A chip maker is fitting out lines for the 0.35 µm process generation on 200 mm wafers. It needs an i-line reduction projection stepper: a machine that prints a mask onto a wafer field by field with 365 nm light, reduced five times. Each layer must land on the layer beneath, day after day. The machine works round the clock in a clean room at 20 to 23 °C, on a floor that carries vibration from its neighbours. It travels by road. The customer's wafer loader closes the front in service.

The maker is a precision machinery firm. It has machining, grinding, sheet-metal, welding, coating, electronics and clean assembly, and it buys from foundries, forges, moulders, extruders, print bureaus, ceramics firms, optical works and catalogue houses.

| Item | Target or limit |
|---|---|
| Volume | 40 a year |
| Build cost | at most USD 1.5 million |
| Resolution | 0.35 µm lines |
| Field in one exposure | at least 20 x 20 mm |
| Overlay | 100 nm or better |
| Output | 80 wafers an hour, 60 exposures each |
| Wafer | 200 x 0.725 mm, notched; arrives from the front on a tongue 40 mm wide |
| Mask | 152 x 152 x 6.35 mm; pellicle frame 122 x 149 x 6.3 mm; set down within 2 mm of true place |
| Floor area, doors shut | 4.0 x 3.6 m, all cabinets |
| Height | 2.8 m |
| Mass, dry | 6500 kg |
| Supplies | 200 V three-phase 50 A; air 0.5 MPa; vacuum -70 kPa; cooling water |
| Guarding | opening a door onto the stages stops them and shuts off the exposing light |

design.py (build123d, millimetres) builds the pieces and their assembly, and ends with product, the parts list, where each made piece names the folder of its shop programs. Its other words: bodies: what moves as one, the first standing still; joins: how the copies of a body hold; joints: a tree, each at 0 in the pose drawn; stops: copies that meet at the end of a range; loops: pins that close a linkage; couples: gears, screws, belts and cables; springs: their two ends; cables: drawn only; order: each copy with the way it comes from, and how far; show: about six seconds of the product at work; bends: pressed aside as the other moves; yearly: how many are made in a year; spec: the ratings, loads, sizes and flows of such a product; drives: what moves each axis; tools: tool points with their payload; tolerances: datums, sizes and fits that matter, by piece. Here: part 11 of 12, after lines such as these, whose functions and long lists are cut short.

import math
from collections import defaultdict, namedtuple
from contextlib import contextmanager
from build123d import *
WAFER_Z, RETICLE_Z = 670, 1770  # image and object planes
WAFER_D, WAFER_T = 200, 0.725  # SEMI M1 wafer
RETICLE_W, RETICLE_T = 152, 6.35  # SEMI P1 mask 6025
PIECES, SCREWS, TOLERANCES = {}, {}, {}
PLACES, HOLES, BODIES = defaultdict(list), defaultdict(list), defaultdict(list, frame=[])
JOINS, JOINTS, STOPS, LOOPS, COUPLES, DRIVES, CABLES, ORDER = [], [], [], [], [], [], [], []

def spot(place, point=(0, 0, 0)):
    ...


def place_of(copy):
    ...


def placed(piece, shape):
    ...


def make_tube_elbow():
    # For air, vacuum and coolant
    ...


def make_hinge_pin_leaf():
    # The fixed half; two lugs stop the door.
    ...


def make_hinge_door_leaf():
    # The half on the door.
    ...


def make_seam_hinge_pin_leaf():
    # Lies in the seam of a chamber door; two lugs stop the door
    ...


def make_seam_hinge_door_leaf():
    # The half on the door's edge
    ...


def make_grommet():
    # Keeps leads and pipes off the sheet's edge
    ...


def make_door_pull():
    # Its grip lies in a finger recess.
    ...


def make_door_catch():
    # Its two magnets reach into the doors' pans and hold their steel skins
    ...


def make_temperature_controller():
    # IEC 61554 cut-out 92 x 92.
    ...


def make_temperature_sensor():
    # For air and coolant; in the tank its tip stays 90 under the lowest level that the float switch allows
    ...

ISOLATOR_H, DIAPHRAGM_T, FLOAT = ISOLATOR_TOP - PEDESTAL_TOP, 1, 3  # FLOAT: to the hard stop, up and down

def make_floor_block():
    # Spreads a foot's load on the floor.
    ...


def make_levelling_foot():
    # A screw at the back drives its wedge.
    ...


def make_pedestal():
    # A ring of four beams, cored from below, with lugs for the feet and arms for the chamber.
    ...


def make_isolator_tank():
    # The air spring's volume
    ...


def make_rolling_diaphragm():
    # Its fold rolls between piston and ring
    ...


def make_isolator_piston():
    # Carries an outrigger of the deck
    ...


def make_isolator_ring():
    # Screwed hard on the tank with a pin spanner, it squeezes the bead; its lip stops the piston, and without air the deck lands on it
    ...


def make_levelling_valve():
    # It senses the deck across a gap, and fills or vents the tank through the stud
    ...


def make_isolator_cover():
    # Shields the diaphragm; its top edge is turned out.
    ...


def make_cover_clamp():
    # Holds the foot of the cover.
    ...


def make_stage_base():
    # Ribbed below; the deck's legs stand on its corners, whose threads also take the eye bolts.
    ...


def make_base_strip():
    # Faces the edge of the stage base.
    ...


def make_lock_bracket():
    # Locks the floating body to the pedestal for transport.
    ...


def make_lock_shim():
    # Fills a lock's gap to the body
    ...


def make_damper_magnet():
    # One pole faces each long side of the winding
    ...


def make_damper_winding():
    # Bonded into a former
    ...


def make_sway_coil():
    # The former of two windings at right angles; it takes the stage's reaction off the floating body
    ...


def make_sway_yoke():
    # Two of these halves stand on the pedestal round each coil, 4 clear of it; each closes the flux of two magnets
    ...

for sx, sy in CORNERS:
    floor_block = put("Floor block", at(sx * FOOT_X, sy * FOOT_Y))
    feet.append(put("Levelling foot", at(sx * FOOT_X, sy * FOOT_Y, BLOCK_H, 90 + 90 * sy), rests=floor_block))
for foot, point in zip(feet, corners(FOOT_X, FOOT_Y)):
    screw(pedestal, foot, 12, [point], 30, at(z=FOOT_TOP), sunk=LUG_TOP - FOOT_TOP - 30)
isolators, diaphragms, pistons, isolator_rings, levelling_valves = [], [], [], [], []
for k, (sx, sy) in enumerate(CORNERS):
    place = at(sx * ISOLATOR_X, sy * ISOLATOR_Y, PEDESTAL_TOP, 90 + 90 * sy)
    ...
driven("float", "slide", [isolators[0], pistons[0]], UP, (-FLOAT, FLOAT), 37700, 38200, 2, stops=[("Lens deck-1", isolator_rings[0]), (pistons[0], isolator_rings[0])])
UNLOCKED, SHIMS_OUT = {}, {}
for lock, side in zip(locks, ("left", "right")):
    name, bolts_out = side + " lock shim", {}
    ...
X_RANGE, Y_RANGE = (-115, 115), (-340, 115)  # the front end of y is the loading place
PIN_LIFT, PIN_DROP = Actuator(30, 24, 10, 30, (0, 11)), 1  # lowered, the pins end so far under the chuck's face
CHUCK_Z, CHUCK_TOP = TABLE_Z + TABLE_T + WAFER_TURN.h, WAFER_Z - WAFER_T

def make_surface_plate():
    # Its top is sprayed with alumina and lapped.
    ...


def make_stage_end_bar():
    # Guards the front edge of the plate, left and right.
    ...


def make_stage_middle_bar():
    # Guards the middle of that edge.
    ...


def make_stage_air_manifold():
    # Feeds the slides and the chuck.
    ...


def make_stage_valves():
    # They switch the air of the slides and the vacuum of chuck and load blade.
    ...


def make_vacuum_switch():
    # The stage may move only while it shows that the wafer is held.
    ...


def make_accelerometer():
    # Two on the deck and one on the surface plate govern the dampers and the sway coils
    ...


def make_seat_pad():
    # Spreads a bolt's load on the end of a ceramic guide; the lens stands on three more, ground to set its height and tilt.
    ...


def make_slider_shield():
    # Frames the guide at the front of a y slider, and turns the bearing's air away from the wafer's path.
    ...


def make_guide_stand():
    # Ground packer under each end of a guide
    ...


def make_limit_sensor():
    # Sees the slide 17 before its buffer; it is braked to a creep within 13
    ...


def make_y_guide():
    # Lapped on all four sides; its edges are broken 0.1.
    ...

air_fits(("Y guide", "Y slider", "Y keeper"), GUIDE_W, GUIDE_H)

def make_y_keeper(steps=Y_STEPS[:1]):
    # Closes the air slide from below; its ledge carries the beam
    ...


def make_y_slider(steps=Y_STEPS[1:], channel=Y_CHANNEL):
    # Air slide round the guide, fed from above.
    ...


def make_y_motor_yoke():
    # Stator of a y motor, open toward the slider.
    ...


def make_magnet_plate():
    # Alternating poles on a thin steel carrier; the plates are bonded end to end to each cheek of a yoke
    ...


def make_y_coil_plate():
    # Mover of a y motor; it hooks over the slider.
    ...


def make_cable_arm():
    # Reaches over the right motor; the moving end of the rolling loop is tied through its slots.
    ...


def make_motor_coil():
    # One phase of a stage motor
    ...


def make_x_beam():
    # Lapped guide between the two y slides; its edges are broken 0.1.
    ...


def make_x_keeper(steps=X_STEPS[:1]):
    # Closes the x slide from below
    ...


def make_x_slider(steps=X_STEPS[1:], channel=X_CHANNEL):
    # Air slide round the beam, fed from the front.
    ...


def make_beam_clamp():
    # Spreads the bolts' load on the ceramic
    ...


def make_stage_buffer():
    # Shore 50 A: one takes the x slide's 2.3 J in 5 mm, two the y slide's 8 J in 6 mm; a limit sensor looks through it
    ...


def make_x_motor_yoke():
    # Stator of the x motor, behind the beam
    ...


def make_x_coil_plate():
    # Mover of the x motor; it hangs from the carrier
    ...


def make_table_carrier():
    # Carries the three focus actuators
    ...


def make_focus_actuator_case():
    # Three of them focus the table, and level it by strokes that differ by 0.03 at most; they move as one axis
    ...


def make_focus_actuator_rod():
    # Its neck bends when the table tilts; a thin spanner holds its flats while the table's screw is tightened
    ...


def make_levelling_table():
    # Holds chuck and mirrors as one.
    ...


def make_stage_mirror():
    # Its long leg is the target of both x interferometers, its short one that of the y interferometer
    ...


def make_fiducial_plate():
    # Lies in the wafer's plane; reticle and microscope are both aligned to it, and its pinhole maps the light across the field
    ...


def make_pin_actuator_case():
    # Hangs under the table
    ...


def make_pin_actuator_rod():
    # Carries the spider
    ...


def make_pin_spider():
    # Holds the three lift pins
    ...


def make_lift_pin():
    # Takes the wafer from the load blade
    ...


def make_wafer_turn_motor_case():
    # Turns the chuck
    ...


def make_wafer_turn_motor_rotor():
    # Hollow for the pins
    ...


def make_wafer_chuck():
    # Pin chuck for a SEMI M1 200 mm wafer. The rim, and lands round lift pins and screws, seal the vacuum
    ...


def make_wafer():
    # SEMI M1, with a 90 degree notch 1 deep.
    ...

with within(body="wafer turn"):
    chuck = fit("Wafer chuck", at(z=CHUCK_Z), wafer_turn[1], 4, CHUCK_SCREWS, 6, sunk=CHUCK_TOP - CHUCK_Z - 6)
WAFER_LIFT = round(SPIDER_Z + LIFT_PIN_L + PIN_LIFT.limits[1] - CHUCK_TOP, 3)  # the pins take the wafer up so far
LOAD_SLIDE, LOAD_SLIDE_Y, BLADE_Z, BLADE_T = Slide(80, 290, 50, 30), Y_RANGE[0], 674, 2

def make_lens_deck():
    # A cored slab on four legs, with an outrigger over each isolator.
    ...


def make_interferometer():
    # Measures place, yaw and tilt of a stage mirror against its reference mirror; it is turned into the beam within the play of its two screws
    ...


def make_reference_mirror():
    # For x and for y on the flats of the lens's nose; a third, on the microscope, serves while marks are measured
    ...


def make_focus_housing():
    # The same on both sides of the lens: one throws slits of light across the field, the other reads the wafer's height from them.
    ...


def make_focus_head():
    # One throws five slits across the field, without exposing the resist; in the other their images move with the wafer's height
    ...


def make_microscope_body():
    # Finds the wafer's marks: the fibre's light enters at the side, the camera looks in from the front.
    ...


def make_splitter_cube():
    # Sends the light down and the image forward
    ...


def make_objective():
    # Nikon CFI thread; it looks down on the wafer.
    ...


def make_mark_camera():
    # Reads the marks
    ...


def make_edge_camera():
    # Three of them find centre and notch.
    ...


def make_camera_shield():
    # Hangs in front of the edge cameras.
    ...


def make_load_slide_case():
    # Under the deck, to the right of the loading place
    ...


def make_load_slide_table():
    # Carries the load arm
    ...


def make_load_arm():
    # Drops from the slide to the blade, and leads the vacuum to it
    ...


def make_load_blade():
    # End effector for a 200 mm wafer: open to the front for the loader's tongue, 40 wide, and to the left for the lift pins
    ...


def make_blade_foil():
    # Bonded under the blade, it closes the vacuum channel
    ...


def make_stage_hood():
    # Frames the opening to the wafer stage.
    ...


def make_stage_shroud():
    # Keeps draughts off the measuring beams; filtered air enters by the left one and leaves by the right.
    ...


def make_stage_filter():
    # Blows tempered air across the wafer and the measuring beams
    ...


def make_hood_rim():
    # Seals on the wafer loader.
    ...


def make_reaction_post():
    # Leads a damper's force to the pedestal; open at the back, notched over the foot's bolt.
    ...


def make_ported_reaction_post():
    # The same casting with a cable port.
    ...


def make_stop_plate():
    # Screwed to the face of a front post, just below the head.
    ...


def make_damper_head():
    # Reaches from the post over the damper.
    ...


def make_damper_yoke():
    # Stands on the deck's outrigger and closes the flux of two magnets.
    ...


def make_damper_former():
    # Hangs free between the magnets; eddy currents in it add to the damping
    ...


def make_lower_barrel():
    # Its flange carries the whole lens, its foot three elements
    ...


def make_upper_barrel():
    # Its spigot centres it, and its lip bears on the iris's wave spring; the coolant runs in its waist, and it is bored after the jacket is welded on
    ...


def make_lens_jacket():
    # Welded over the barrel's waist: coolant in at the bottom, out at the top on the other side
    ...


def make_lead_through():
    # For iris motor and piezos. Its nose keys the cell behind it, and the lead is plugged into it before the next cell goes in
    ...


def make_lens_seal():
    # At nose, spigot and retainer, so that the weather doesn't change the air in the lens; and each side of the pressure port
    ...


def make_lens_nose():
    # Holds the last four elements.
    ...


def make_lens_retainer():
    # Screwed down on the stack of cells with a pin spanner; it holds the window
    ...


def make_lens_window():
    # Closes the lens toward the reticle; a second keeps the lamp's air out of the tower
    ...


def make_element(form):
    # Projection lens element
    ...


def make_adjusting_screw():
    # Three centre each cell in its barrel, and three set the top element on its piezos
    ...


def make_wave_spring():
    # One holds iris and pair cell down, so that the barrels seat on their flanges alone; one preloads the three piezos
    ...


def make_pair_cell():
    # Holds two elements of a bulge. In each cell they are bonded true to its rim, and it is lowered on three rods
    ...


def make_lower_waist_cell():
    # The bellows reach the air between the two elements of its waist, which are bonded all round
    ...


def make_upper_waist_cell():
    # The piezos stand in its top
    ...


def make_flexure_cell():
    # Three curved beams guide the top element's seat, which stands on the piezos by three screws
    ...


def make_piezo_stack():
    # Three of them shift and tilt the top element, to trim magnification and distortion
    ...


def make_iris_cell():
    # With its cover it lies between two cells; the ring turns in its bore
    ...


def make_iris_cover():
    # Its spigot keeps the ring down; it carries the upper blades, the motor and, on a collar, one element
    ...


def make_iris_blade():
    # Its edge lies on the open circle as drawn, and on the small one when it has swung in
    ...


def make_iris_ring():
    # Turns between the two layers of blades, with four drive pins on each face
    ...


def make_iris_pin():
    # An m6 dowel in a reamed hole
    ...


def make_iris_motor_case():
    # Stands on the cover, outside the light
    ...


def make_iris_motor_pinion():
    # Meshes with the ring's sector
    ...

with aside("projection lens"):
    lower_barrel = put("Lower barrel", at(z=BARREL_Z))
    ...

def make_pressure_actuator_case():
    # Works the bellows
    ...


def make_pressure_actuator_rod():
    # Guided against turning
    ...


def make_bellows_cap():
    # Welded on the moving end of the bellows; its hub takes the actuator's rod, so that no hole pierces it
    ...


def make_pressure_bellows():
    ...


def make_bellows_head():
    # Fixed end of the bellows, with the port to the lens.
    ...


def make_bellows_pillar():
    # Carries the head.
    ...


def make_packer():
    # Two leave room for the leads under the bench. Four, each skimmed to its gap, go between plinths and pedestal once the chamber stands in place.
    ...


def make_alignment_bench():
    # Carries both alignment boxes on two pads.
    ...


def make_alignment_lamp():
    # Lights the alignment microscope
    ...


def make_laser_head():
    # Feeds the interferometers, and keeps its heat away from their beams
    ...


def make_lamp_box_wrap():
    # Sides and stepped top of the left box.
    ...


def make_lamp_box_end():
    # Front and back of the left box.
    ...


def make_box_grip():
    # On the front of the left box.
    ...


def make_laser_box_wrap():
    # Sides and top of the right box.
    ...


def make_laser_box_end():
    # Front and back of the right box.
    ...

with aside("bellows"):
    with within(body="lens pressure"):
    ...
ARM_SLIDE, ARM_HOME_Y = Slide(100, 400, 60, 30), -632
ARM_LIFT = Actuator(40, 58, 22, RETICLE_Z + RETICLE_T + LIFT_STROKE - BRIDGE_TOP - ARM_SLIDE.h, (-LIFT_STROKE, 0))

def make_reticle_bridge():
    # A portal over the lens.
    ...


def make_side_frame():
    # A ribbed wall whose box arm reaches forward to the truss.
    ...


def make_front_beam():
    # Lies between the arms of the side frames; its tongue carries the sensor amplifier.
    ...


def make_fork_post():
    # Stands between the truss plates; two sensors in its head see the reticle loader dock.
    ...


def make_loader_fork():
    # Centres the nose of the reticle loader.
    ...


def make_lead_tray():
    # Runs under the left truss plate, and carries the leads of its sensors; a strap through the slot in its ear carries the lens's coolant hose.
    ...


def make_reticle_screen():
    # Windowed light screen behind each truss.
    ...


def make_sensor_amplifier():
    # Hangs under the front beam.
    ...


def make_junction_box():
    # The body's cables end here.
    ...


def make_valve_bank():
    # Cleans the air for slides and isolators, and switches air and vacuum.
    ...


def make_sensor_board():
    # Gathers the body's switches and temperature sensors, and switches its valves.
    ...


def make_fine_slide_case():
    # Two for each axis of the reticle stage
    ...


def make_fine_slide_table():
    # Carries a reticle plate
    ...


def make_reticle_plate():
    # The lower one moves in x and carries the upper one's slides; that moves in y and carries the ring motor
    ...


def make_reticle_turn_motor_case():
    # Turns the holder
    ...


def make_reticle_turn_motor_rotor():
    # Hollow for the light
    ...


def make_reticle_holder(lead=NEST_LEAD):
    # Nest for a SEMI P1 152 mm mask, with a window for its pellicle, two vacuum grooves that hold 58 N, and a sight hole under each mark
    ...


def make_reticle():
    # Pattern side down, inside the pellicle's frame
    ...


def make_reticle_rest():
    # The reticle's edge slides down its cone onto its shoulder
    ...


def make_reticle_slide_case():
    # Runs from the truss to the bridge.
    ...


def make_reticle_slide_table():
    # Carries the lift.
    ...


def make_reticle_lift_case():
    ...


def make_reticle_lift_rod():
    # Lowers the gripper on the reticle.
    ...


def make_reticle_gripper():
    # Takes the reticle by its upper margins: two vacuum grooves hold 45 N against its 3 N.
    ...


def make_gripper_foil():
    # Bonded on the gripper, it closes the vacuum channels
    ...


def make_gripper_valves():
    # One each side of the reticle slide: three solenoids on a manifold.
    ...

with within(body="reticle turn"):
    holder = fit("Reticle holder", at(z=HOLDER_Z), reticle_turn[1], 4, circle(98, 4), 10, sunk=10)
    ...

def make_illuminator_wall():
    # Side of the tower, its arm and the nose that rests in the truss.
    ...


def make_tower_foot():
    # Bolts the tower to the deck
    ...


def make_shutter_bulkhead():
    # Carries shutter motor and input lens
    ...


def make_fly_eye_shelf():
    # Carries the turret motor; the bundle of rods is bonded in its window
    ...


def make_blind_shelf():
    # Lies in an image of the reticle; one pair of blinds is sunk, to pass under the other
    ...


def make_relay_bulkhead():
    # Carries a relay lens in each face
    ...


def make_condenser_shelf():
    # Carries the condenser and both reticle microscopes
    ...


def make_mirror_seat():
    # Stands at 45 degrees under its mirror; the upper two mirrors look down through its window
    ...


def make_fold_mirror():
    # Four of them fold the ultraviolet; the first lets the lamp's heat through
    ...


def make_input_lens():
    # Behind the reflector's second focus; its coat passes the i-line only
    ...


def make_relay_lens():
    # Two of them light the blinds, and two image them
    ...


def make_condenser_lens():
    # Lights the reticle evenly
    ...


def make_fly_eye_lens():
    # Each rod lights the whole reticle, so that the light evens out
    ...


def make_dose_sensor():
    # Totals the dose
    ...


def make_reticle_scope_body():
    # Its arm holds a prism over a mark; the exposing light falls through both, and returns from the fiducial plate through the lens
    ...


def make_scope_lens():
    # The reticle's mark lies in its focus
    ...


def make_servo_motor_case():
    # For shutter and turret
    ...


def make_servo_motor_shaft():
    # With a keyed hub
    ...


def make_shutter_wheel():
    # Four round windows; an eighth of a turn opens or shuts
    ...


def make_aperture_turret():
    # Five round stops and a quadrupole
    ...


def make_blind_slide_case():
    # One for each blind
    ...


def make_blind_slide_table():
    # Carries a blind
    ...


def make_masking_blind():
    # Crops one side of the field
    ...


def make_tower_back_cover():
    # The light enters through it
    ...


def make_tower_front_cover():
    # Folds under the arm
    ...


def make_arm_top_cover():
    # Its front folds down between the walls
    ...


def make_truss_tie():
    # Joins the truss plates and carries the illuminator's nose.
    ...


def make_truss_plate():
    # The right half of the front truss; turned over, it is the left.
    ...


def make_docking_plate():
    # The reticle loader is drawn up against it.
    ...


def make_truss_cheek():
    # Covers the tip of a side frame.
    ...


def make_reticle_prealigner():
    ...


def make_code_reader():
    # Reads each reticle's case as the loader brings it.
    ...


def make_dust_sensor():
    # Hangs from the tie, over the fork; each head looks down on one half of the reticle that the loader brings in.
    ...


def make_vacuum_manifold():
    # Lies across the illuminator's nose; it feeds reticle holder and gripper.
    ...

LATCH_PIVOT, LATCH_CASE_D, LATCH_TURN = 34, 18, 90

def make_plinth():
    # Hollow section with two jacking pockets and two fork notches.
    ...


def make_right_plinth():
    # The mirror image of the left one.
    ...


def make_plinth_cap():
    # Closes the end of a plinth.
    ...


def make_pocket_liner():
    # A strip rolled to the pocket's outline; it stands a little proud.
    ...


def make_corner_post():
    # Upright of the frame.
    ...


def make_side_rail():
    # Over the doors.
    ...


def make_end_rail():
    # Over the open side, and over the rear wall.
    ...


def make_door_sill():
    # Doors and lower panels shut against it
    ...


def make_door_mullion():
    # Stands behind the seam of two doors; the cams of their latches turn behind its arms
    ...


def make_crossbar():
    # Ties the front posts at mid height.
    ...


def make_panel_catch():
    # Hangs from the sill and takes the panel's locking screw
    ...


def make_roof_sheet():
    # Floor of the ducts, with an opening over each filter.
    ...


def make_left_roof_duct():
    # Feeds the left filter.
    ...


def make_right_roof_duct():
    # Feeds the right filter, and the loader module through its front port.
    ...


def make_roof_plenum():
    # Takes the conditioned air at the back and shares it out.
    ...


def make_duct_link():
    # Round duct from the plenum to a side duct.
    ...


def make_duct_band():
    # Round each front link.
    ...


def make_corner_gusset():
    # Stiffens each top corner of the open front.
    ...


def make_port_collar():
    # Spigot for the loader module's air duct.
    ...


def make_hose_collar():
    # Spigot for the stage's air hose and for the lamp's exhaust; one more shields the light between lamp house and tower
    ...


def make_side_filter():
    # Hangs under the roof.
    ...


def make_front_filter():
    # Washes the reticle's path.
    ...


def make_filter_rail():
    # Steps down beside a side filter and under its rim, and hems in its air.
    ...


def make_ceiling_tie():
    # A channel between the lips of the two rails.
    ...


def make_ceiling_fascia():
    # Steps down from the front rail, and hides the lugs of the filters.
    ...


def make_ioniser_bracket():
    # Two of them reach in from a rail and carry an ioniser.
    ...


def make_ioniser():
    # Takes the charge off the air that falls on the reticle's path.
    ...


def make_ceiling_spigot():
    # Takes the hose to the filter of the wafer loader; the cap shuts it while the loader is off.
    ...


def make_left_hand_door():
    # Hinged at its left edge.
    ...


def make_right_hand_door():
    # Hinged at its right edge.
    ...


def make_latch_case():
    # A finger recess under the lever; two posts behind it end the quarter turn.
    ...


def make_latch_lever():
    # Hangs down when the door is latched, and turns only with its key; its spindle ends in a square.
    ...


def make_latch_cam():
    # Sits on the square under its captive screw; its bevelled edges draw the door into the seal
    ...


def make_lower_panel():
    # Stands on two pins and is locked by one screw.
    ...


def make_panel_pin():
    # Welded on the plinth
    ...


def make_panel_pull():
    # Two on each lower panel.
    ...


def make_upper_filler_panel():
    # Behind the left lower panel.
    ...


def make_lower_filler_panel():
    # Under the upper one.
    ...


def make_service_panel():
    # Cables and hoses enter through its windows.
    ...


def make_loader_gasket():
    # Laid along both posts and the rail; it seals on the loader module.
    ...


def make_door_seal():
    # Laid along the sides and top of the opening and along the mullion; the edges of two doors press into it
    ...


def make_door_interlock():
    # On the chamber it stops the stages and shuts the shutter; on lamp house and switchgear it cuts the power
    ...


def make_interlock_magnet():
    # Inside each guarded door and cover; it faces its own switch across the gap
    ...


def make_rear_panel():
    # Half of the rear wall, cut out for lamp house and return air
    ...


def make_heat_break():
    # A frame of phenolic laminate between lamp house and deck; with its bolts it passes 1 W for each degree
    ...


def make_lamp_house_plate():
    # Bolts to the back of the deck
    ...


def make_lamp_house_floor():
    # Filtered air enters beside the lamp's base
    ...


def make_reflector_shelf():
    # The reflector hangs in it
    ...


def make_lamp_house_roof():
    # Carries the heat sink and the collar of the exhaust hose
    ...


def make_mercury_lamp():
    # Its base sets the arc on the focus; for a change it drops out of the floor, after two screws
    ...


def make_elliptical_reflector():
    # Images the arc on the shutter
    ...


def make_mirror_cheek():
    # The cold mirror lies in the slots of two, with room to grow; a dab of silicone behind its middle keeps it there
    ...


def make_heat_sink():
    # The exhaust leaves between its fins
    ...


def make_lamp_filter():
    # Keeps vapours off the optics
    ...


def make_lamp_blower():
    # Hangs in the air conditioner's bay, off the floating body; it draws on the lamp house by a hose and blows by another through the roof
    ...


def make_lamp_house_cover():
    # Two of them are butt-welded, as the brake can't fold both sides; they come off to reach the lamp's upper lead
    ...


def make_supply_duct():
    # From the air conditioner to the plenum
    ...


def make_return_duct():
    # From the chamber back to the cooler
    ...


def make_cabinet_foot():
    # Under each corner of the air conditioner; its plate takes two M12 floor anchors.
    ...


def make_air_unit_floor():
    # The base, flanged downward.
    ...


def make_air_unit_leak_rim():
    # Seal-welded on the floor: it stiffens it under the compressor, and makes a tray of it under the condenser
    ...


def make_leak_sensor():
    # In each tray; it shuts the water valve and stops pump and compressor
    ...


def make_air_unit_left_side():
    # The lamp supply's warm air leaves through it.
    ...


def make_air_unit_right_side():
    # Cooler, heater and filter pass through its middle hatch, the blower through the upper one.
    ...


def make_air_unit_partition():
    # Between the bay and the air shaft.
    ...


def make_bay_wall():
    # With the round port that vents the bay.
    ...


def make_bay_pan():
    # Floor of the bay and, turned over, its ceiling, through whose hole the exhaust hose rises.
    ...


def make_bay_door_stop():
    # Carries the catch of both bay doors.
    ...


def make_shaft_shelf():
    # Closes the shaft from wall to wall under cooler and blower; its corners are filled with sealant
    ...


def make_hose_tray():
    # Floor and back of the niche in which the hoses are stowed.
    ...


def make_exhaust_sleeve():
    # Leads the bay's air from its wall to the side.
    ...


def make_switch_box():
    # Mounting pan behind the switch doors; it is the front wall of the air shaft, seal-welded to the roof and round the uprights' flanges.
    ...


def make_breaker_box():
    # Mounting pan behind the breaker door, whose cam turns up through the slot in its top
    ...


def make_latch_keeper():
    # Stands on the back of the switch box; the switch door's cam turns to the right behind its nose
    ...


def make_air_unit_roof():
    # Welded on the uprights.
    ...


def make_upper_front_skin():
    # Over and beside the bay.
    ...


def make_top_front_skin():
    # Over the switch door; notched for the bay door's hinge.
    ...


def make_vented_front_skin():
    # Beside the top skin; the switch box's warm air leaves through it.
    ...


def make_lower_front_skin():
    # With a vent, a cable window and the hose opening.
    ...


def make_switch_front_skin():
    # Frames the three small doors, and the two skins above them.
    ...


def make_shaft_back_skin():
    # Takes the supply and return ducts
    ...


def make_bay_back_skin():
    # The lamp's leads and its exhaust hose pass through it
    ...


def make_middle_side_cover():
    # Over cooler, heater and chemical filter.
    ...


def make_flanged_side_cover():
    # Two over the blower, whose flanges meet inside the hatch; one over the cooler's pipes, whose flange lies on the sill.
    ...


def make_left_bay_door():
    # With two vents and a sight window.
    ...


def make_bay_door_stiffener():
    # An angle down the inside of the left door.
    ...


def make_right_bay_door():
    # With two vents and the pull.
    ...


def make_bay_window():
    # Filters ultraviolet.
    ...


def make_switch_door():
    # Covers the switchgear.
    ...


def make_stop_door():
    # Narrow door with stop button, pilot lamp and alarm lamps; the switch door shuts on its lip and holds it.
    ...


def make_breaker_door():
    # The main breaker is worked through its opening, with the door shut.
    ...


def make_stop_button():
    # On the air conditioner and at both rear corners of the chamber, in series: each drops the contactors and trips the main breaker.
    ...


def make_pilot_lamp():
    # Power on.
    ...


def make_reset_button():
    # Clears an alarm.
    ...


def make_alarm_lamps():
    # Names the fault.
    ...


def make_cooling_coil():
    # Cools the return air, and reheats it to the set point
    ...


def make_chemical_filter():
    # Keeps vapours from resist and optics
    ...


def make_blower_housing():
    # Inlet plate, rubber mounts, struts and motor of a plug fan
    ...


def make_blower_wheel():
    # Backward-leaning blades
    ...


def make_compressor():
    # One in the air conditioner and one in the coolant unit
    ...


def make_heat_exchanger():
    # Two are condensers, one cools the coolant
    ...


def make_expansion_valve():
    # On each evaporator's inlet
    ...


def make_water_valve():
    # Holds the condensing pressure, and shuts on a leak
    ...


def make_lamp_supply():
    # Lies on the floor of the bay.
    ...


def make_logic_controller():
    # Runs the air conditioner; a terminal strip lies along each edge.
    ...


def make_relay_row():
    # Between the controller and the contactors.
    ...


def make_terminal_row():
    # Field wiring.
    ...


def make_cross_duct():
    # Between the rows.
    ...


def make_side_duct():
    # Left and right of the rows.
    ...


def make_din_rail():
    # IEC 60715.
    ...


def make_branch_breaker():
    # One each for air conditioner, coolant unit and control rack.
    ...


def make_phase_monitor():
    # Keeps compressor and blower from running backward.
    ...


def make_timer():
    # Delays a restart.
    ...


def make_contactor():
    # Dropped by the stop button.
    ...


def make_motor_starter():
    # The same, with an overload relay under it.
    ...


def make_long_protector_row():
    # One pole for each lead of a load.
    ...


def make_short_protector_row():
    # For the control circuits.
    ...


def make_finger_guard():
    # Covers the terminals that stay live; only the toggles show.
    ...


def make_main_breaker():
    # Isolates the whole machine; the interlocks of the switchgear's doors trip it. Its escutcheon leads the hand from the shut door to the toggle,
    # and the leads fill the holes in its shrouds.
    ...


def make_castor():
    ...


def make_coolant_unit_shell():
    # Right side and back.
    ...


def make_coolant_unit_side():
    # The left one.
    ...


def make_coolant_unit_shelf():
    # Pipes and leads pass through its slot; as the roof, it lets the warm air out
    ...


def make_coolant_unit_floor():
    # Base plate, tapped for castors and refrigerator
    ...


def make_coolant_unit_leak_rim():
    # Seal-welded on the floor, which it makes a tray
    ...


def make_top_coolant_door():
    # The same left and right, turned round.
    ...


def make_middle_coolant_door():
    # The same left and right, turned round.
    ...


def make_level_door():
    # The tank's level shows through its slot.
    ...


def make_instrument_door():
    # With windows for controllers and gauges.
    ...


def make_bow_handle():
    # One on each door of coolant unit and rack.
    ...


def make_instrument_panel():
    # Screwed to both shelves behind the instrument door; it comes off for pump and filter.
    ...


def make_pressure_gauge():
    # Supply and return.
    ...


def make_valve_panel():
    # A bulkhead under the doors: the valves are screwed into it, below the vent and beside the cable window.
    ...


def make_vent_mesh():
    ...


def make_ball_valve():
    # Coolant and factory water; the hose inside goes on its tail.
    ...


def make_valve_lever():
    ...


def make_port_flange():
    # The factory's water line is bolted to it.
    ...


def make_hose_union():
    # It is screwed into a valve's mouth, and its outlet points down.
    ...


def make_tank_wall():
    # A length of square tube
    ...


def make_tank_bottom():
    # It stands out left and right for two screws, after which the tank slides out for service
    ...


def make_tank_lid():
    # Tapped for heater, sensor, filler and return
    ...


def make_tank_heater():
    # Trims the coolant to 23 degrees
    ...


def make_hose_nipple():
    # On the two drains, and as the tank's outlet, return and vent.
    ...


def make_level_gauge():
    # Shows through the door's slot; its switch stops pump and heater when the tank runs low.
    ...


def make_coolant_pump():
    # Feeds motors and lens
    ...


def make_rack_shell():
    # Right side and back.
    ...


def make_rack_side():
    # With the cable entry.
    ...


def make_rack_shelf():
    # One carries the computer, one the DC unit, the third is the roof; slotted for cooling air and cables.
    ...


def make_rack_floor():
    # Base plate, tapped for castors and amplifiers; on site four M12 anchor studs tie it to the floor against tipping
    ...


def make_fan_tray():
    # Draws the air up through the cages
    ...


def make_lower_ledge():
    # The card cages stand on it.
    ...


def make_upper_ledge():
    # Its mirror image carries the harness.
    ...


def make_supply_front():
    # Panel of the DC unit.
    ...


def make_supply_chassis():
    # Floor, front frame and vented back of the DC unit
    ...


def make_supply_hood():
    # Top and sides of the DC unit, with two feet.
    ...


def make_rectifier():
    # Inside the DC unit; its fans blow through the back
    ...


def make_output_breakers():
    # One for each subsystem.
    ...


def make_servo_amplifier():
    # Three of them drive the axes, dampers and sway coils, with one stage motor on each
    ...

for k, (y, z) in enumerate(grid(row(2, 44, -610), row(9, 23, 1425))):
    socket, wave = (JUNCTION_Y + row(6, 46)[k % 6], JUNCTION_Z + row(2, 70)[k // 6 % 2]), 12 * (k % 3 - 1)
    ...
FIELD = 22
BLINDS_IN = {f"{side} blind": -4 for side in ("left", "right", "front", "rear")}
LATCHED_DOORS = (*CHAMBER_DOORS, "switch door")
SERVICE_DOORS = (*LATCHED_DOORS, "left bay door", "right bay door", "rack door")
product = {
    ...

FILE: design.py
    "pieces": PIECES,
    "bodies": dict(BODIES),
    "joins": JOINS,
    "joints": JOINTS,
    "stops": STOPS,
    "loops": LOOPS,
    "couples": COUPLES,
    "drives": DRIVES,
    "springs": [{"copy": bellows, "from": ["lens pressure", spot(place_of(bellows))], "to": ["float", spot(place_of(bellows_head))]}],
    "bends": [[diaphragm, piston] for diaphragm, piston in zip(diaphragms, pistons)],
    "tools": [
        {"on": chuck, "at": [0, 0, CHUCK_TOP], "payload_kg": 0.06},
        {"on": holder, "at": [RETICLE_W / 2 - 4, 0, RETICLE_Z], "payload_kg": 0.4},
    ],
    # Supplies: 200 V three-phase 50 A by the mains lead to the main breaker, and on to three branch breakers of 30 A:
    # air conditioner, coolant unit (its coiled lead) and DC unit (the floor cable, 20 A).
    # Air conditioner: protector rows, then starters for compressor and blower, and contactors for heater and lamp supply,
    # all of which any stop button drops. The logic controller gives 24 V 1.5 A to coils, relays, timers and door lamps.
    # Coolant unit: its own breaker, starters for compressor and pump, and a contactor for the heater, behind the level switch.
    # Stop loop, 24 V: the air conditioner's button and the chamber's two in series, with a junction box socket for the loader module's. It also
    # trips the main breaker, and so cuts all drives; so do the interlocks of switch door, breaker door and top coolant doors. Each leak sensor shuts its water valve
    # and stops pump and compressor. The lamp's blower runs with the lamp supply.
    # Each Pt100 goes to a temperature controller, which works its heater or expansion valve.
    # DC unit: nine branches of 48 V 15 A, to three servo amplifiers, three cages, the fan tray, the computer and a spare.
    # Each cage's power card makes 5 V 3 A, +-15 V 0.5 A and 24 V 2 A; the backplane takes them and the bus to the cards.
    # Refrigerant: compressor, condenser, drier, expansion valve, evaporator, accumulator. Factory water, 0.3 MPa, cools both condensers.
    # Coolant, 10 l/min at 0.3 MPa: tank, pump, filter, evaporator, supply valves, motors and lens, return valves, tank.
    # Chamber air, 15 m3/min: return duct, cooler, heater, chemical filter, blower, supply duct, plenum, three filters, and by a hose the stage filter.
    # Stage motors, dampers, sway coils, slides, ring motors, actuators, shutter and turret: servo amplifiers, by the rack cables
    # and the junction boxes, with their encoders. Interferometers: nine RS-422 quadrature pairs to the encoder card, which latches them together;
    # the three that give the place run on to the stage's amplifiers. Six cameras, 12 V 0.25 A and 75 ohm video: two camera cards.
    # Focus and dose sensors: signal card. The link card joins the cages' bus to computer, amplifiers and sensor board.
    # Door interlocks, limit and fork sensors, pressure switches and the valves: sensor board. Dust sensor, code reader and prealigners: sensor amplifier.
    # Ionisers: 24 V from the junction boxes. Levelling valves: 24 V, each governed by its own height sensor.
    # Stage coils: a crest of 14.5 A at 210 N, 157 W a motor, and 23 A at the peak; they push for a quarter of each step, and are liquid cooled.
    # Damper and sway windings, 1.7 A and 5 A at the peak: governed by the accelerometers. Laser head and alignment lamp: 24 V from the cages.
    # Iris motor, 12 V, and three piezo stacks, 0 to 100 V: drive card, through the lens's two lead-throughs.
    # Air, 0.5 MPa: regulator, valve bank, four levelling valves and tanks; stage manifolds and, at 0.3 MPa, three air slides.
    # Vacuum, -70 kPa: valve bank, stage manifold, chuck and load blade; vacuum manifold, two valve blocks, reticle holder and gripper.
    "cables": CABLES,
    "order": ORDER,
    "tolerances": TOLERANCES,
    "show": [
        {"move": UNLOCKED, "seconds": 0.4},
        {"move": SHIMS_OUT, "seconds": 0.2},
        {"move": {"float": -FLOAT}, "seconds": 0.2},
        {"move": {"float": 0}, "seconds": 0.2},
        {"move": {f"{door} latch": LATCH_TURN for door in LATCHED_DOORS}, "seconds": 0.3},
        {"move": {**{door: 85 for door in SERVICE_DOORS}, "stage y": Y_RANGE[0], "reticle arm": ARM_SLIDE.travel}, "seconds": 1.2},
        {"move": {"lift pins": PIN_LIFT.limits[1], "wafer": WAFER_LIFT}, "seconds": 0.3},
        {"move": {"load arm": -LOAD_SLIDE.travel, "reticle lift": ARM_LIFT.limits[0]}, "seconds": 0.7},
        {"move": {"load arm": 0, "reticle lift": 0}, "seconds": 0.7},
        {"move": {"lift pins": 0, "wafer": 0, "reticle arm": 0, "turret": 60, "iris": 20, **BLINDS_IN}, "seconds": 0.8},
        {"move": {"stage y": 2 * FIELD, "stage x": -4 * FIELD, "wafer turn": 1, "focus": 0.5, "lens pressure": 4}, "seconds": 1},
        {"move": {"reticle x": 1, "reticle y": -1, "reticle turn": 0.8, "shutter": 45}, "seconds": 0.3},
        *[move for k in range(1, 5) for move in ({"move": {"shutter": 45 + 90 * k}, "seconds": 0.15},
                                                 {"move": {"stage x": (2 * k - 4) * FIELD, "blower": 360 * k}, "seconds": 0.25})],
        {"move": {"stage x": 0, "stage y": 0, **{door: 0 for door in SERVICE_DOORS}}, "seconds": 1},
        {"move": {f"{door} latch": 0 for door in LATCHED_DOORS}, "seconds": 0.3},
    ],
    "spec": {
        "grams": 5_600_000,
        "wafer": WAFER_D,
        "volts": 200,
        "watts": 12000,
        "bar": 5,
        "range_c": [20, 23],
        "mates": [[chuck, "wafer chuck 200"], [holder, "mask nest 152"]],
    },
}

if __name__ == "__main__":
    assembly = Compound(children=[
        *placed("Levelling foot", make_levelling_foot()),  # Levelling foot
        *placed("Floor block", make_floor_block()),  # Floor block
        *placed("Pedestal", make_pedestal()),  # Pedestal
        *placed("Isolator tank", make_isolator_tank()),  # Isolator tank
        *placed("Rolling diaphragm", make_rolling_diaphragm()),  # Rolling diaphragm
        *placed("Isolator piston", make_isolator_piston()),  # Isolator piston
        *placed("Isolator ring", make_isolator_ring()),  # Isolator ring
        *placed("Levelling valve", make_levelling_valve()),  # Levelling valve
        *placed("Lock bracket", make_lock_bracket()),  # Lock bracket
        *placed("Lock shim", make_lock_shim()),  # Lock shim
        *placed("Sway coil", make_sway_coil()),  # Sway coil
        *placed("Sway yoke", make_sway_yoke()),  # Sway yoke
        *placed("Stage base", make_stage_base()),  # Stage base
        *placed("Base strip", make_base_strip()),  # Base strip
        *placed("Surface plate", make_surface_plate()),  # Surface plate
        *placed("Stage middle bar", make_stage_middle_bar()),  # Stage middle bar
        *placed("Stage end bar", make_stage_end_bar()),  # Stage end bar
        *placed("Stage air manifold", make_stage_air_manifold()),  # Stage air manifold
        *placed("Stage valves", make_stage_valves()),  # Stage valves
        *placed("Vacuum switch", make_vacuum_switch()),  # Vacuum switch
        *placed("Seat pad", make_seat_pad()),  # Seat pad
        *placed("Slider shield", make_slider_shield()),  # Slider shield
        *placed("Guide stand", make_guide_stand()),  # Guide stand
        *placed("Y guide", make_y_guide()),  # Y guide
        *placed("Y keeper", make_y_keeper()),  # Y keeper
        *placed("Y slider", make_y_slider()),  # Y slider
        *placed("Tube elbow", make_tube_elbow()),  # Tube elbow
        *placed("Y motor yoke", make_y_motor_yoke()),  # Y motor yoke
        *placed("Magnet plate", make_magnet_plate()),  # Magnet plate
        *placed("Y coil plate", make_y_coil_plate()),  # Y coil plate
        *placed("Cable arm", make_cable_arm()),  # Cable arm
        *placed("Motor coil", make_motor_coil()),  # Motor coil
        *placed("Limit sensor", make_limit_sensor()),  # Limit sensor
        *placed("X beam", make_x_beam()),  # X beam
        *placed("X keeper", make_x_keeper()),  # X keeper
        *placed("X slider", make_x_slider()),  # X slider
        *placed("Beam clamp", make_beam_clamp()),  # Beam clamp
        *placed("Stage buffer", make_stage_buffer()),  # Stage buffer
        *placed("X motor yoke", make_x_motor_yoke()),  # X motor yoke
        *placed("X coil plate", make_x_coil_plate()),  # X coil plate
        *placed("Table carrier", make_table_carrier()),  # Table carrier
        *placed("Focus actuator case", make_focus_actuator_case()),  # Focus actuator case
        *placed("Focus actuator rod", make_focus_actuator_rod()),  # Focus actuator rod
        *placed("Levelling table", make_levelling_table()),  # Levelling table
        *placed("Pin actuator case", make_pin_actuator_case()),  # Pin actuator case
        *placed("Pin actuator rod", make_pin_actuator_rod()),  # Pin actuator rod
        *placed("Wafer turn motor case", make_wafer_turn_motor_case()),  # Wafer turn motor case
        *placed("Wafer turn motor rotor", make_wafer_turn_motor_rotor()),  # Wafer turn motor rotor
        *placed("Stage mirror", make_stage_mirror()),  # Stage mirror
        *placed("Fiducial plate", make_fiducial_plate()),  # Fiducial plate
        *placed("Pin spider", make_pin_spider()),  # Pin spider
        *placed("Lift pin", make_lift_pin()),  # Lift pin
        *placed("Wafer chuck", make_wafer_chuck()),  # Wafer chuck
        *placed("Wafer", make_wafer()),  # Wafer
        *placed("Lens deck", make_lens_deck()),  # Lens deck
        *placed("Interferometer", make_interferometer()),  # Interferometer
        *placed("Reference mirror", make_reference_mirror()),  # Reference mirror
        *placed("Focus housing", make_focus_housing()),  # Focus housing
        *placed("Focus head", make_focus_head()),  # Focus head
        *placed("Microscope body", make_microscope_body()),  # Microscope body
        *placed("Splitter cube", make_splitter_cube()),  # Splitter cube
        *placed("Objective", make_objective()),  # Objective
        *placed("Mark camera", make_mark_camera()),  # Mark camera
        *placed("Accelerometer", make_accelerometer()),  # Accelerometer
        *placed("Edge camera", make_edge_camera()),  # Edge camera
        *placed("Stage shroud", make_stage_shroud()),  # Stage shroud
        *placed("Stage filter", make_stage_filter()),  # Stage filter
        *placed("Camera shield", make_camera_shield()),  # Camera shield
        *placed("Load slide case", make_load_slide_case()),  # Load slide case
        *placed("Load slide table", make_load_slide_table()),  # Load slide table
        *placed("Load arm", make_load_arm()),  # Load arm
        *placed("Load blade", make_load_blade()),  # Load blade
        *placed("Blade foil", make_blade_foil()),  # Blade foil
        *placed("Isolator cover", make_isolator_cover()),  # Isolator cover
        *placed("Cover clamp", make_cover_clamp()),  # Cover clamp
        *placed("Stage hood", make_stage_hood()),  # Stage hood
        *placed("Hood rim", make_hood_rim()),  # Hood rim
        *placed("Damper yoke", make_damper_yoke()),  # Damper yoke
        *placed("Damper magnet", make_damper_magnet()),  # Damper magnet
        *placed("Damper head", make_damper_head()),  # Damper head
        *placed("Damper former", make_damper_former()),  # Damper former
        *placed("Damper winding", make_damper_winding()),  # Damper winding
        *placed("Reaction post", make_reaction_post()),  # Reaction post
        *placed("Stop plate", make_stop_plate()),  # Stop plate
        *placed("Ported reaction post", make_ported_reaction_post()),  # Ported reaction post
        *placed("Lower barrel", make_lower_barrel()),  # Lower barrel
        *placed("Lens nose", make_lens_nose()),  # Lens nose
        *placed("Iris cell", make_iris_cell()),  # Iris cell
        *placed("Iris blade", make_iris_blade()),  # Iris blade
        *placed("Iris ring", make_iris_ring()),  # Iris ring
        *placed("Iris pin", make_iris_pin()),  # Iris pin
        *placed("Iris cover", make_iris_cover()),  # Iris cover
        *placed("Iris motor case", make_iris_motor_case()),  # Iris motor case
        *placed("Iris motor pinion", make_iris_motor_pinion()),  # Iris motor pinion
        *placed("Piezo stack", make_piezo_stack()),  # Piezo stack
        *placed("Flexure cell", make_flexure_cell()),  # Flexure cell
        *placed("Upper barrel", make_upper_barrel()),  # Upper barrel
        *placed("Lens jacket", make_lens_jacket()),  # Lens jacket
        *placed("Element A", make_element("A")),  # Element A
        *placed("Element B", make_element("B")),  # Element B
        *placed("Element C", make_element("C")),  # Element C
        *placed("Element D", make_element("D")),  # Element D
        *placed("Element E", make_element("E")),  # Element E
        *placed("Element F", make_element("F")),  # Element F
        *placed("Element G", make_element("G")),  # Element G
        *placed("Element H", make_element("H")),  # Element H
        *placed("Element J", make_element("J")),  # Element J
        *placed("Element K", make_element("K")),  # Element K
        *placed("Element L", make_element("L")),  # Element L
        *placed("Element M", make_element("M")),  # Element M
        *placed("Pair cell", make_pair_cell()),  # Pair cell
        *placed("Adjusting screw", make_adjusting_screw()),  # Adjusting screw
        *placed("Wave spring", make_wave_spring()),  # Wave spring
        *placed("Lower waist cell", make_lower_waist_cell()),  # Lower waist cell
        *placed("Upper waist cell", make_upper_waist_cell()),  # Upper waist cell
        *placed("Lead-through", make_lead_through()),  # Lead-through
        *placed("Lens retainer", make_lens_retainer()),  # Lens retainer
        *placed("Lens seal", make_lens_seal()),  # Lens seal
        *placed("Lens window", make_lens_window()),  # Lens window
        *placed("Pressure actuator case", make_pressure_actuator_case()),  # Pressure actuator case
        *placed("Pressure actuator rod", make_pressure_actuator_rod()),  # Pressure actuator rod
        *placed("Bellows pillar", make_bellows_pillar()),  # Bellows pillar
        *placed("Bellows cap", make_bellows_cap()),  # Bellows cap
        *placed("Pressure bellows", make_pressure_bellows()),  # Pressure bellows
        *placed("Bellows head", make_bellows_head()),  # Bellows head
        *placed("Packer", make_packer()),  # Packer
        *placed("Alignment bench", make_alignment_bench()),  # Alignment bench
        *placed("Alignment lamp", make_alignment_lamp()),  # Alignment lamp
        *placed("Laser head", make_laser_head()),  # Laser head
        *placed("Lamp box wrap", make_lamp_box_wrap()),  # Lamp box wrap
        *placed("Lamp box end", make_lamp_box_end()),  # Lamp box end
        *placed("Box grip", make_box_grip()),  # Box grip
        *placed("Laser box wrap", make_laser_box_wrap()),  # Laser box wrap
        *placed("Laser box end", make_laser_box_end()),  # Laser box end
        *placed("Reticle bridge", make_reticle_bridge()),  # Reticle bridge
        *placed("Side frame", make_side_frame()),  # Side frame
        *placed("Front beam", make_front_beam()),  # Front beam
        *placed("Junction box", make_junction_box()),  # Junction box
        *placed("Reticle screen", make_reticle_screen()),  # Reticle screen
        *placed("Sensor amplifier", make_sensor_amplifier()),  # Sensor amplifier
        *placed("Valve bank", make_valve_bank()),  # Valve bank
        *placed("Sensor board", make_sensor_board()),  # Sensor board
        *placed("Fine slide case", make_fine_slide_case()),  # Fine slide case
        *placed("Fine slide table", make_fine_slide_table()),  # Fine slide table
        *placed("Reticle plate", make_reticle_plate()),  # Reticle plate
        *placed("Reticle turn motor case", make_reticle_turn_motor_case()),  # Reticle turn motor case
        *placed("Reticle turn motor rotor", make_reticle_turn_motor_rotor()),  # Reticle turn motor rotor
        *placed("Reticle holder", make_reticle_holder()),  # Reticle holder
        *placed("Reticle", make_reticle()),  # Reticle
        *placed("Reticle rest", make_reticle_rest()),  # Reticle rest
        *placed("Reticle slide case", make_reticle_slide_case()),  # Reticle slide case
        *placed("Reticle slide table", make_reticle_slide_table()),  # Reticle slide table
        *placed("Reticle lift case", make_reticle_lift_case()),  # Reticle lift case
        *placed("Reticle lift rod", make_reticle_lift_rod()),  # Reticle lift rod
        *placed("Reticle gripper", make_reticle_gripper()),  # Reticle gripper
        *placed("Gripper foil", make_gripper_foil()),  # Gripper foil
        *placed("Gripper valves", make_gripper_valves()),  # Gripper valves
        *placed("Loader fork", make_loader_fork()),  # Loader fork
        *placed("Fork post", make_fork_post()),  # Fork post
        *placed("Lead tray", make_lead_tray()),  # Lead tray
        *placed("Illuminator wall", make_illuminator_wall()),  # Illuminator wall
        *placed("Tower foot", make_tower_foot()),  # Tower foot
        *placed("Shutter bulkhead", make_shutter_bulkhead()),  # Shutter bulkhead
        *placed("Input lens", make_input_lens()),  # Input lens
        *placed("Servo motor case", make_servo_motor_case()),  # Servo motor case
        *placed("Servo motor shaft", make_servo_motor_shaft()),  # Servo motor shaft
        *placed("Shutter wheel", make_shutter_wheel()),  # Shutter wheel
        *placed("Fly-eye shelf", make_fly_eye_shelf()),  # Fly-eye shelf
        *placed("Fly-eye lens", make_fly_eye_lens()),  # Fly-eye lens
        *placed("Aperture turret", make_aperture_turret()),  # Aperture turret
        *placed("Relay lens", make_relay_lens()),  # Relay lens
        *placed("Dose sensor", make_dose_sensor()),  # Dose sensor
        *placed("Blind shelf", make_blind_shelf()),  # Blind shelf
        *placed("Blind slide case", make_blind_slide_case()),  # Blind slide case
        *placed("Blind slide table", make_blind_slide_table()),  # Blind slide table
        *placed("Masking blind", make_masking_blind()),  # Masking blind
        *placed("Relay bulkhead", make_relay_bulkhead()),  # Relay bulkhead
        *placed("Condenser shelf", make_condenser_shelf()),  # Condenser shelf
        *placed("Condenser lens", make_condenser_lens()),  # Condenser lens
        *placed("Reticle scope body", make_reticle_scope_body()),  # Reticle scope body
        *placed("Scope lens", make_scope_lens()),  # Scope lens
        *placed("Mirror seat", make_mirror_seat()),  # Mirror seat
        *placed("Fold mirror", make_fold_mirror()),  # Fold mirror
        *placed("Truss tie", make_truss_tie()),  # Truss tie
        *placed("Tower back cover", make_tower_back_cover()),  # Tower back cover
        *placed("Tower front cover", make_tower_front_cover()),  # Tower front cover
        *placed("Arm top cover", make_arm_top_cover()),  # Arm top cover
        *placed("Truss plate", make_truss_plate()),  # Truss plate
        *placed("Reticle prealigner", make_reticle_prealigner()),  # Reticle prealigner
        *placed("Docking plate", make_docking_plate()),  # Docking plate
        *placed("Truss cheek", make_truss_cheek()),  # Truss cheek
        *placed("Code reader", make_code_reader()),  # Code reader
        *placed("Dust sensor", make_dust_sensor()),  # Dust sensor
        *placed("Vacuum manifold", make_vacuum_manifold()),  # Vacuum manifold
        *placed("Plinth", make_plinth()),  # Plinth
        *placed("Plinth cap", make_plinth_cap()),  # Plinth cap
        *placed("Corner post", make_corner_post()),  # Corner post
        *placed("Pocket liner", make_pocket_liner()),  # Pocket liner
        *placed("Panel pin", make_panel_pin()),  # Panel pin
        *placed("Door sill", make_door_sill()),  # Door sill
        *placed("Panel catch", make_panel_catch()),  # Panel catch
        *placed("Side rail", make_side_rail()),  # Side rail
        *placed("Crossbar", make_crossbar()),  # Crossbar
        *placed("End rail", make_end_rail()),  # End rail
        *placed("Right plinth", make_right_plinth()),  # Right plinth
        *placed("Corner gusset", make_corner_gusset()),  # Corner gusset
        *placed("Roof sheet", make_roof_sheet()),  # Roof sheet
        *placed("Roof plenum", make_roof_plenum()),  # Roof plenum
        *placed("Duct link", make_duct_link()),  # Duct link
        *placed("Duct band", make_duct_band()),  # Duct band
        *placed("Left roof duct", make_left_roof_duct()),  # Left roof duct
        *placed("Right roof duct", make_right_roof_duct()),  # Right roof duct
        *placed("Port collar", make_port_collar()),  # Port collar
        *placed("Hose collar", make_hose_collar()),  # Hose collar
        *placed("Upper filler panel", make_upper_filler_panel()),  # Upper filler panel
        *placed("Lower filler panel", make_lower_filler_panel()),  # Lower filler panel
        *placed("Door interlock", make_door_interlock()),  # Door interlock
        *placed("Interlock magnet", make_interlock_magnet()),  # Interlock magnet
        *placed("Lower panel", make_lower_panel()),  # Lower panel
        *placed("Right hand door", make_right_hand_door()),  # Right hand door
        *placed("Seam hinge pin leaf", make_seam_hinge_pin_leaf()),  # Seam hinge pin leaf
        *placed("Seam hinge door leaf", make_seam_hinge_door_leaf()),  # Seam hinge door leaf
        *placed("Left hand door", make_left_hand_door()),  # Left hand door
        *placed("Service panel", make_service_panel()),  # Service panel
        *placed("Door seal", make_door_seal()),  # Door seal
        *placed("Door mullion", make_door_mullion()),  # Door mullion
        *placed("Latch case", make_latch_case()),  # Latch case
        *placed("Latch lever", make_latch_lever()),  # Latch lever
        *placed("Latch cam", make_latch_cam()),  # Latch cam
        *placed("Panel pull", make_panel_pull()),  # Panel pull
        *placed("Side filter", make_side_filter()),  # Side filter

        *placed("Loader gasket", make_loader_gasket()),  # Loader gasket
        *placed("Front filter", make_front_filter()),  # Front filter
        *placed("Filter rail", make_filter_rail()),  # Filter rail
        *placed("Ceiling tie", make_ceiling_tie()),  # Ceiling tie
        *placed("Ceiling fascia", make_ceiling_fascia()),  # Ceiling fascia
        *placed("Ioniser bracket", make_ioniser_bracket()),  # Ioniser bracket
        *placed("Ioniser", make_ioniser()),  # Ioniser
        *placed("Ceiling spigot", make_ceiling_spigot()),  # Ceiling spigot
        *placed("Lamp house plate", make_lamp_house_plate()),  # Lamp house plate
        *placed("Heat break", make_heat_break()),  # Heat break
        *placed("Lamp house floor", make_lamp_house_floor()),  # Lamp house floor
        *placed("Reflector shelf", make_reflector_shelf()),  # Reflector shelf
        *placed("Elliptical reflector", make_elliptical_reflector()),  # Elliptical reflector
        *placed("Mercury lamp", make_mercury_lamp()),  # Mercury lamp
        *placed("Lamp house roof", make_lamp_house_roof()),  # Lamp house roof
        *placed("Mirror cheek", make_mirror_cheek()),  # Mirror cheek
        *placed("Heat sink", make_heat_sink()),  # Heat sink
        *placed("Lamp blower", make_lamp_blower()),  # Lamp blower
        *placed("Lamp filter", make_lamp_filter()),  # Lamp filter
        *placed("Lamp house cover", make_lamp_house_cover()),  # Lamp house cover
        *placed("Rear panel", make_rear_panel()),  # Rear panel
        *placed("Temperature sensor", make_temperature_sensor()),  # Temperature sensor
        *placed("Supply duct", make_supply_duct()),  # Supply duct
        *placed("Return duct", make_return_duct()),  # Return duct
        *placed("Air unit floor", make_air_unit_floor()),  # Air unit floor
        *placed("Air unit leak rim", make_air_unit_leak_rim()),  # Air unit leak rim
        *placed("Leak sensor", make_leak_sensor()),  # Leak sensor
        *placed("Cabinet foot", make_cabinet_foot()),  # Cabinet foot
        *placed("Air unit left side", make_air_unit_left_side()),  # Air unit left side
        *placed("Air unit partition", make_air_unit_partition()),  # Air unit partition
        *placed("Hose tray", make_hose_tray()),  # Hose tray
        *placed("Bay pan", make_bay_pan()),  # Bay pan
        *placed("Exhaust sleeve", make_exhaust_sleeve()),  # Exhaust sleeve
        *placed("Bay wall", make_bay_wall()),  # Bay wall
        *placed("Bay door stop", make_bay_door_stop()),  # Bay door stop
        *placed("Door pull", make_door_pull()),  # Door pull
        *placed("Door catch", make_door_catch()),  # Door catch
        *placed("Shaft shelf", make_shaft_shelf()),  # Shaft shelf
        *placed("Switch box", make_switch_box()),  # Switch box
        *placed("Breaker box", make_breaker_box()),  # Breaker box
        *placed("Latch keeper", make_latch_keeper()),  # Latch keeper
        *placed("Air unit right side", make_air_unit_right_side()),  # Air unit right side
        *placed("Air unit roof", make_air_unit_roof()),  # Air unit roof
        *placed("Grommet", make_grommet()),  # Grommet
        *placed("Cooling coil", make_cooling_coil()),  # Cooling coil
        *placed("Expansion valve", make_expansion_valve()),  # Expansion valve
        *placed("Blower housing", make_blower_housing()),  # Blower housing
        *placed("Blower wheel", make_blower_wheel()),  # Blower wheel
        *placed("Chemical filter", make_chemical_filter()),  # Chemical filter
        *placed("Compressor", make_compressor()),  # Compressor
        *placed("Heat exchanger", make_heat_exchanger()),  # Heat exchanger
        *placed("Water valve", make_water_valve()),  # Water valve
        *placed("Lamp supply", make_lamp_supply()),  # Lamp supply
        *placed("Main breaker", make_main_breaker()),  # Main breaker
        *placed("Side duct", make_side_duct()),  # Side duct
        *placed("Logic controller", make_logic_controller()),  # Logic controller
        *placed("Relay row", make_relay_row()),  # Relay row
        *placed("Terminal row", make_terminal_row()),  # Terminal row
        *placed("DIN rail", make_din_rail()),  # DIN rail
        *placed("Branch breaker", make_branch_breaker()),  # Branch breaker
        *placed("Phase monitor", make_phase_monitor()),  # Phase monitor
        *placed("Timer", make_timer()),  # Timer
        *placed("Motor starter", make_motor_starter()),  # Motor starter
        *placed("Contactor", make_contactor()),  # Contactor
        *placed("Long protector row", make_long_protector_row()),  # Long protector row
        *placed("Short protector row", make_short_protector_row()),  # Short protector row
        *placed("Cross duct", make_cross_duct()),  # Cross duct
        *placed("Finger guard", make_finger_guard()),  # Finger guard
        *placed("Upper front skin", make_upper_front_skin()),  # Upper front skin
        *placed("Top front skin", make_top_front_skin()),  # Top front skin
        *placed("Vented front skin", make_vented_front_skin()),  # Vented front skin
        *placed("Lower front skin", make_lower_front_skin()),  # Lower front skin
        *placed("Switch front skin", make_switch_front_skin()),  # Switch front skin
        *placed("Shaft back skin", make_shaft_back_skin()),  # Shaft back skin
        *placed("Bay back skin", make_bay_back_skin()),  # Bay back skin
        *placed("Middle side cover", make_middle_side_cover()),  # Middle side cover
        *placed("Flanged side cover", make_flanged_side_cover()),  # Flanged side cover
        *placed("Left bay door", make_left_bay_door()),  # Left bay door
        *placed("Hinge pin leaf", make_hinge_pin_leaf()),  # Hinge pin leaf
        *placed("Hinge door leaf", make_hinge_door_leaf()),  # Hinge door leaf
        *placed("Right bay door", make_right_bay_door()),  # Right bay door
        *placed("Bay door stiffener", make_bay_door_stiffener()),  # Bay door stiffener
        *placed("Switch door", make_switch_door()),  # Switch door
        *placed("Stop door", make_stop_door()),  # Stop door
        *placed("Breaker door", make_breaker_door()),  # Breaker door
        *placed("Bay window", make_bay_window()),  # Bay window
        *placed("Stop button", make_stop_button()),  # Stop button
        *placed("Pilot lamp", make_pilot_lamp()),  # Pilot lamp
        *placed("Alarm lamps", make_alarm_lamps()),  # Alarm lamps
        *placed("Reset button", make_reset_button()),  # Reset button
        *placed("Temperature controller", make_temperature_controller()),  # Temperature controller
        *placed("Coolant unit shell", make_coolant_unit_shell()),  # Coolant unit shell
        *placed("Coolant unit side", make_coolant_unit_side()),  # Coolant unit side
        *placed("Coolant unit floor", make_coolant_unit_floor()),  # Coolant unit floor
        *placed("Coolant unit leak rim", make_coolant_unit_leak_rim()),  # Coolant unit leak rim
        *placed("Castor", make_castor()),  # Castor
        *placed("Coolant unit shelf", make_coolant_unit_shelf()),  # Coolant unit shelf
        *placed("Tank bottom", make_tank_bottom()),  # Tank bottom
        *placed("Tank wall", make_tank_wall()),  # Tank wall
        *placed("Tank lid", make_tank_lid()),  # Tank lid
        *placed("Tank heater", make_tank_heater()),  # Tank heater
        *placed("Hose nipple", make_hose_nipple()),  # Hose nipple
        *placed("Level gauge", make_level_gauge()),  # Level gauge
        *placed("Coolant pump", make_coolant_pump()),  # Coolant pump
        *placed("Instrument panel", make_instrument_panel()),  # Instrument panel
        *placed("Valve panel", make_valve_panel()),  # Valve panel
        *placed("Ball valve", make_ball_valve()),  # Ball valve
        *placed("Valve lever", make_valve_lever()),  # Valve lever
        *placed("Port flange", make_port_flange()),  # Port flange
        *placed("Hose union", make_hose_union()),  # Hose union
        *placed("Vent mesh", make_vent_mesh()),  # Vent mesh
        *placed("Level door", make_level_door()),  # Level door
        *placed("Bow handle", make_bow_handle()),  # Bow handle
        *placed("Instrument door", make_instrument_door()),  # Instrument door
        *placed("Middle coolant door", make_middle_coolant_door()),  # Middle coolant door
        *placed("Top coolant door", make_top_coolant_door()),  # Top coolant door
        *placed("Pressure gauge", make_pressure_gauge()),  # Pressure gauge
        *placed("Rack shell", make_rack_shell()),  # Rack shell
        *placed("Rack side", make_rack_side()),  # Rack side
        *placed("Rack floor", make_rack_floor()),  # Rack floor
        *placed("Rack shelf", make_rack_shelf()),  # Rack shelf
        *placed("Lower ledge", make_lower_ledge()),  # Lower ledge
        *placed("Upper ledge", make_upper_ledge()),  # Upper ledge
        *placed("Fan tray", make_fan_tray()),  # Fan tray
        *placed("Servo amplifier", make_servo_amplifier()),  # Servo amplifier
        *placed("Supply chassis", make_supply_chassis()),  # Supply chassis
        *placed("Rectifier", make_rectifier()),  # Rectifier
        *placed("Supply hood", make_supply_hood()),  # Supply hood
        *placed("Supply front", make_supply_front()),  # Supply front
        *placed("Output breakers", make_output_breakers()),  # Output breakers
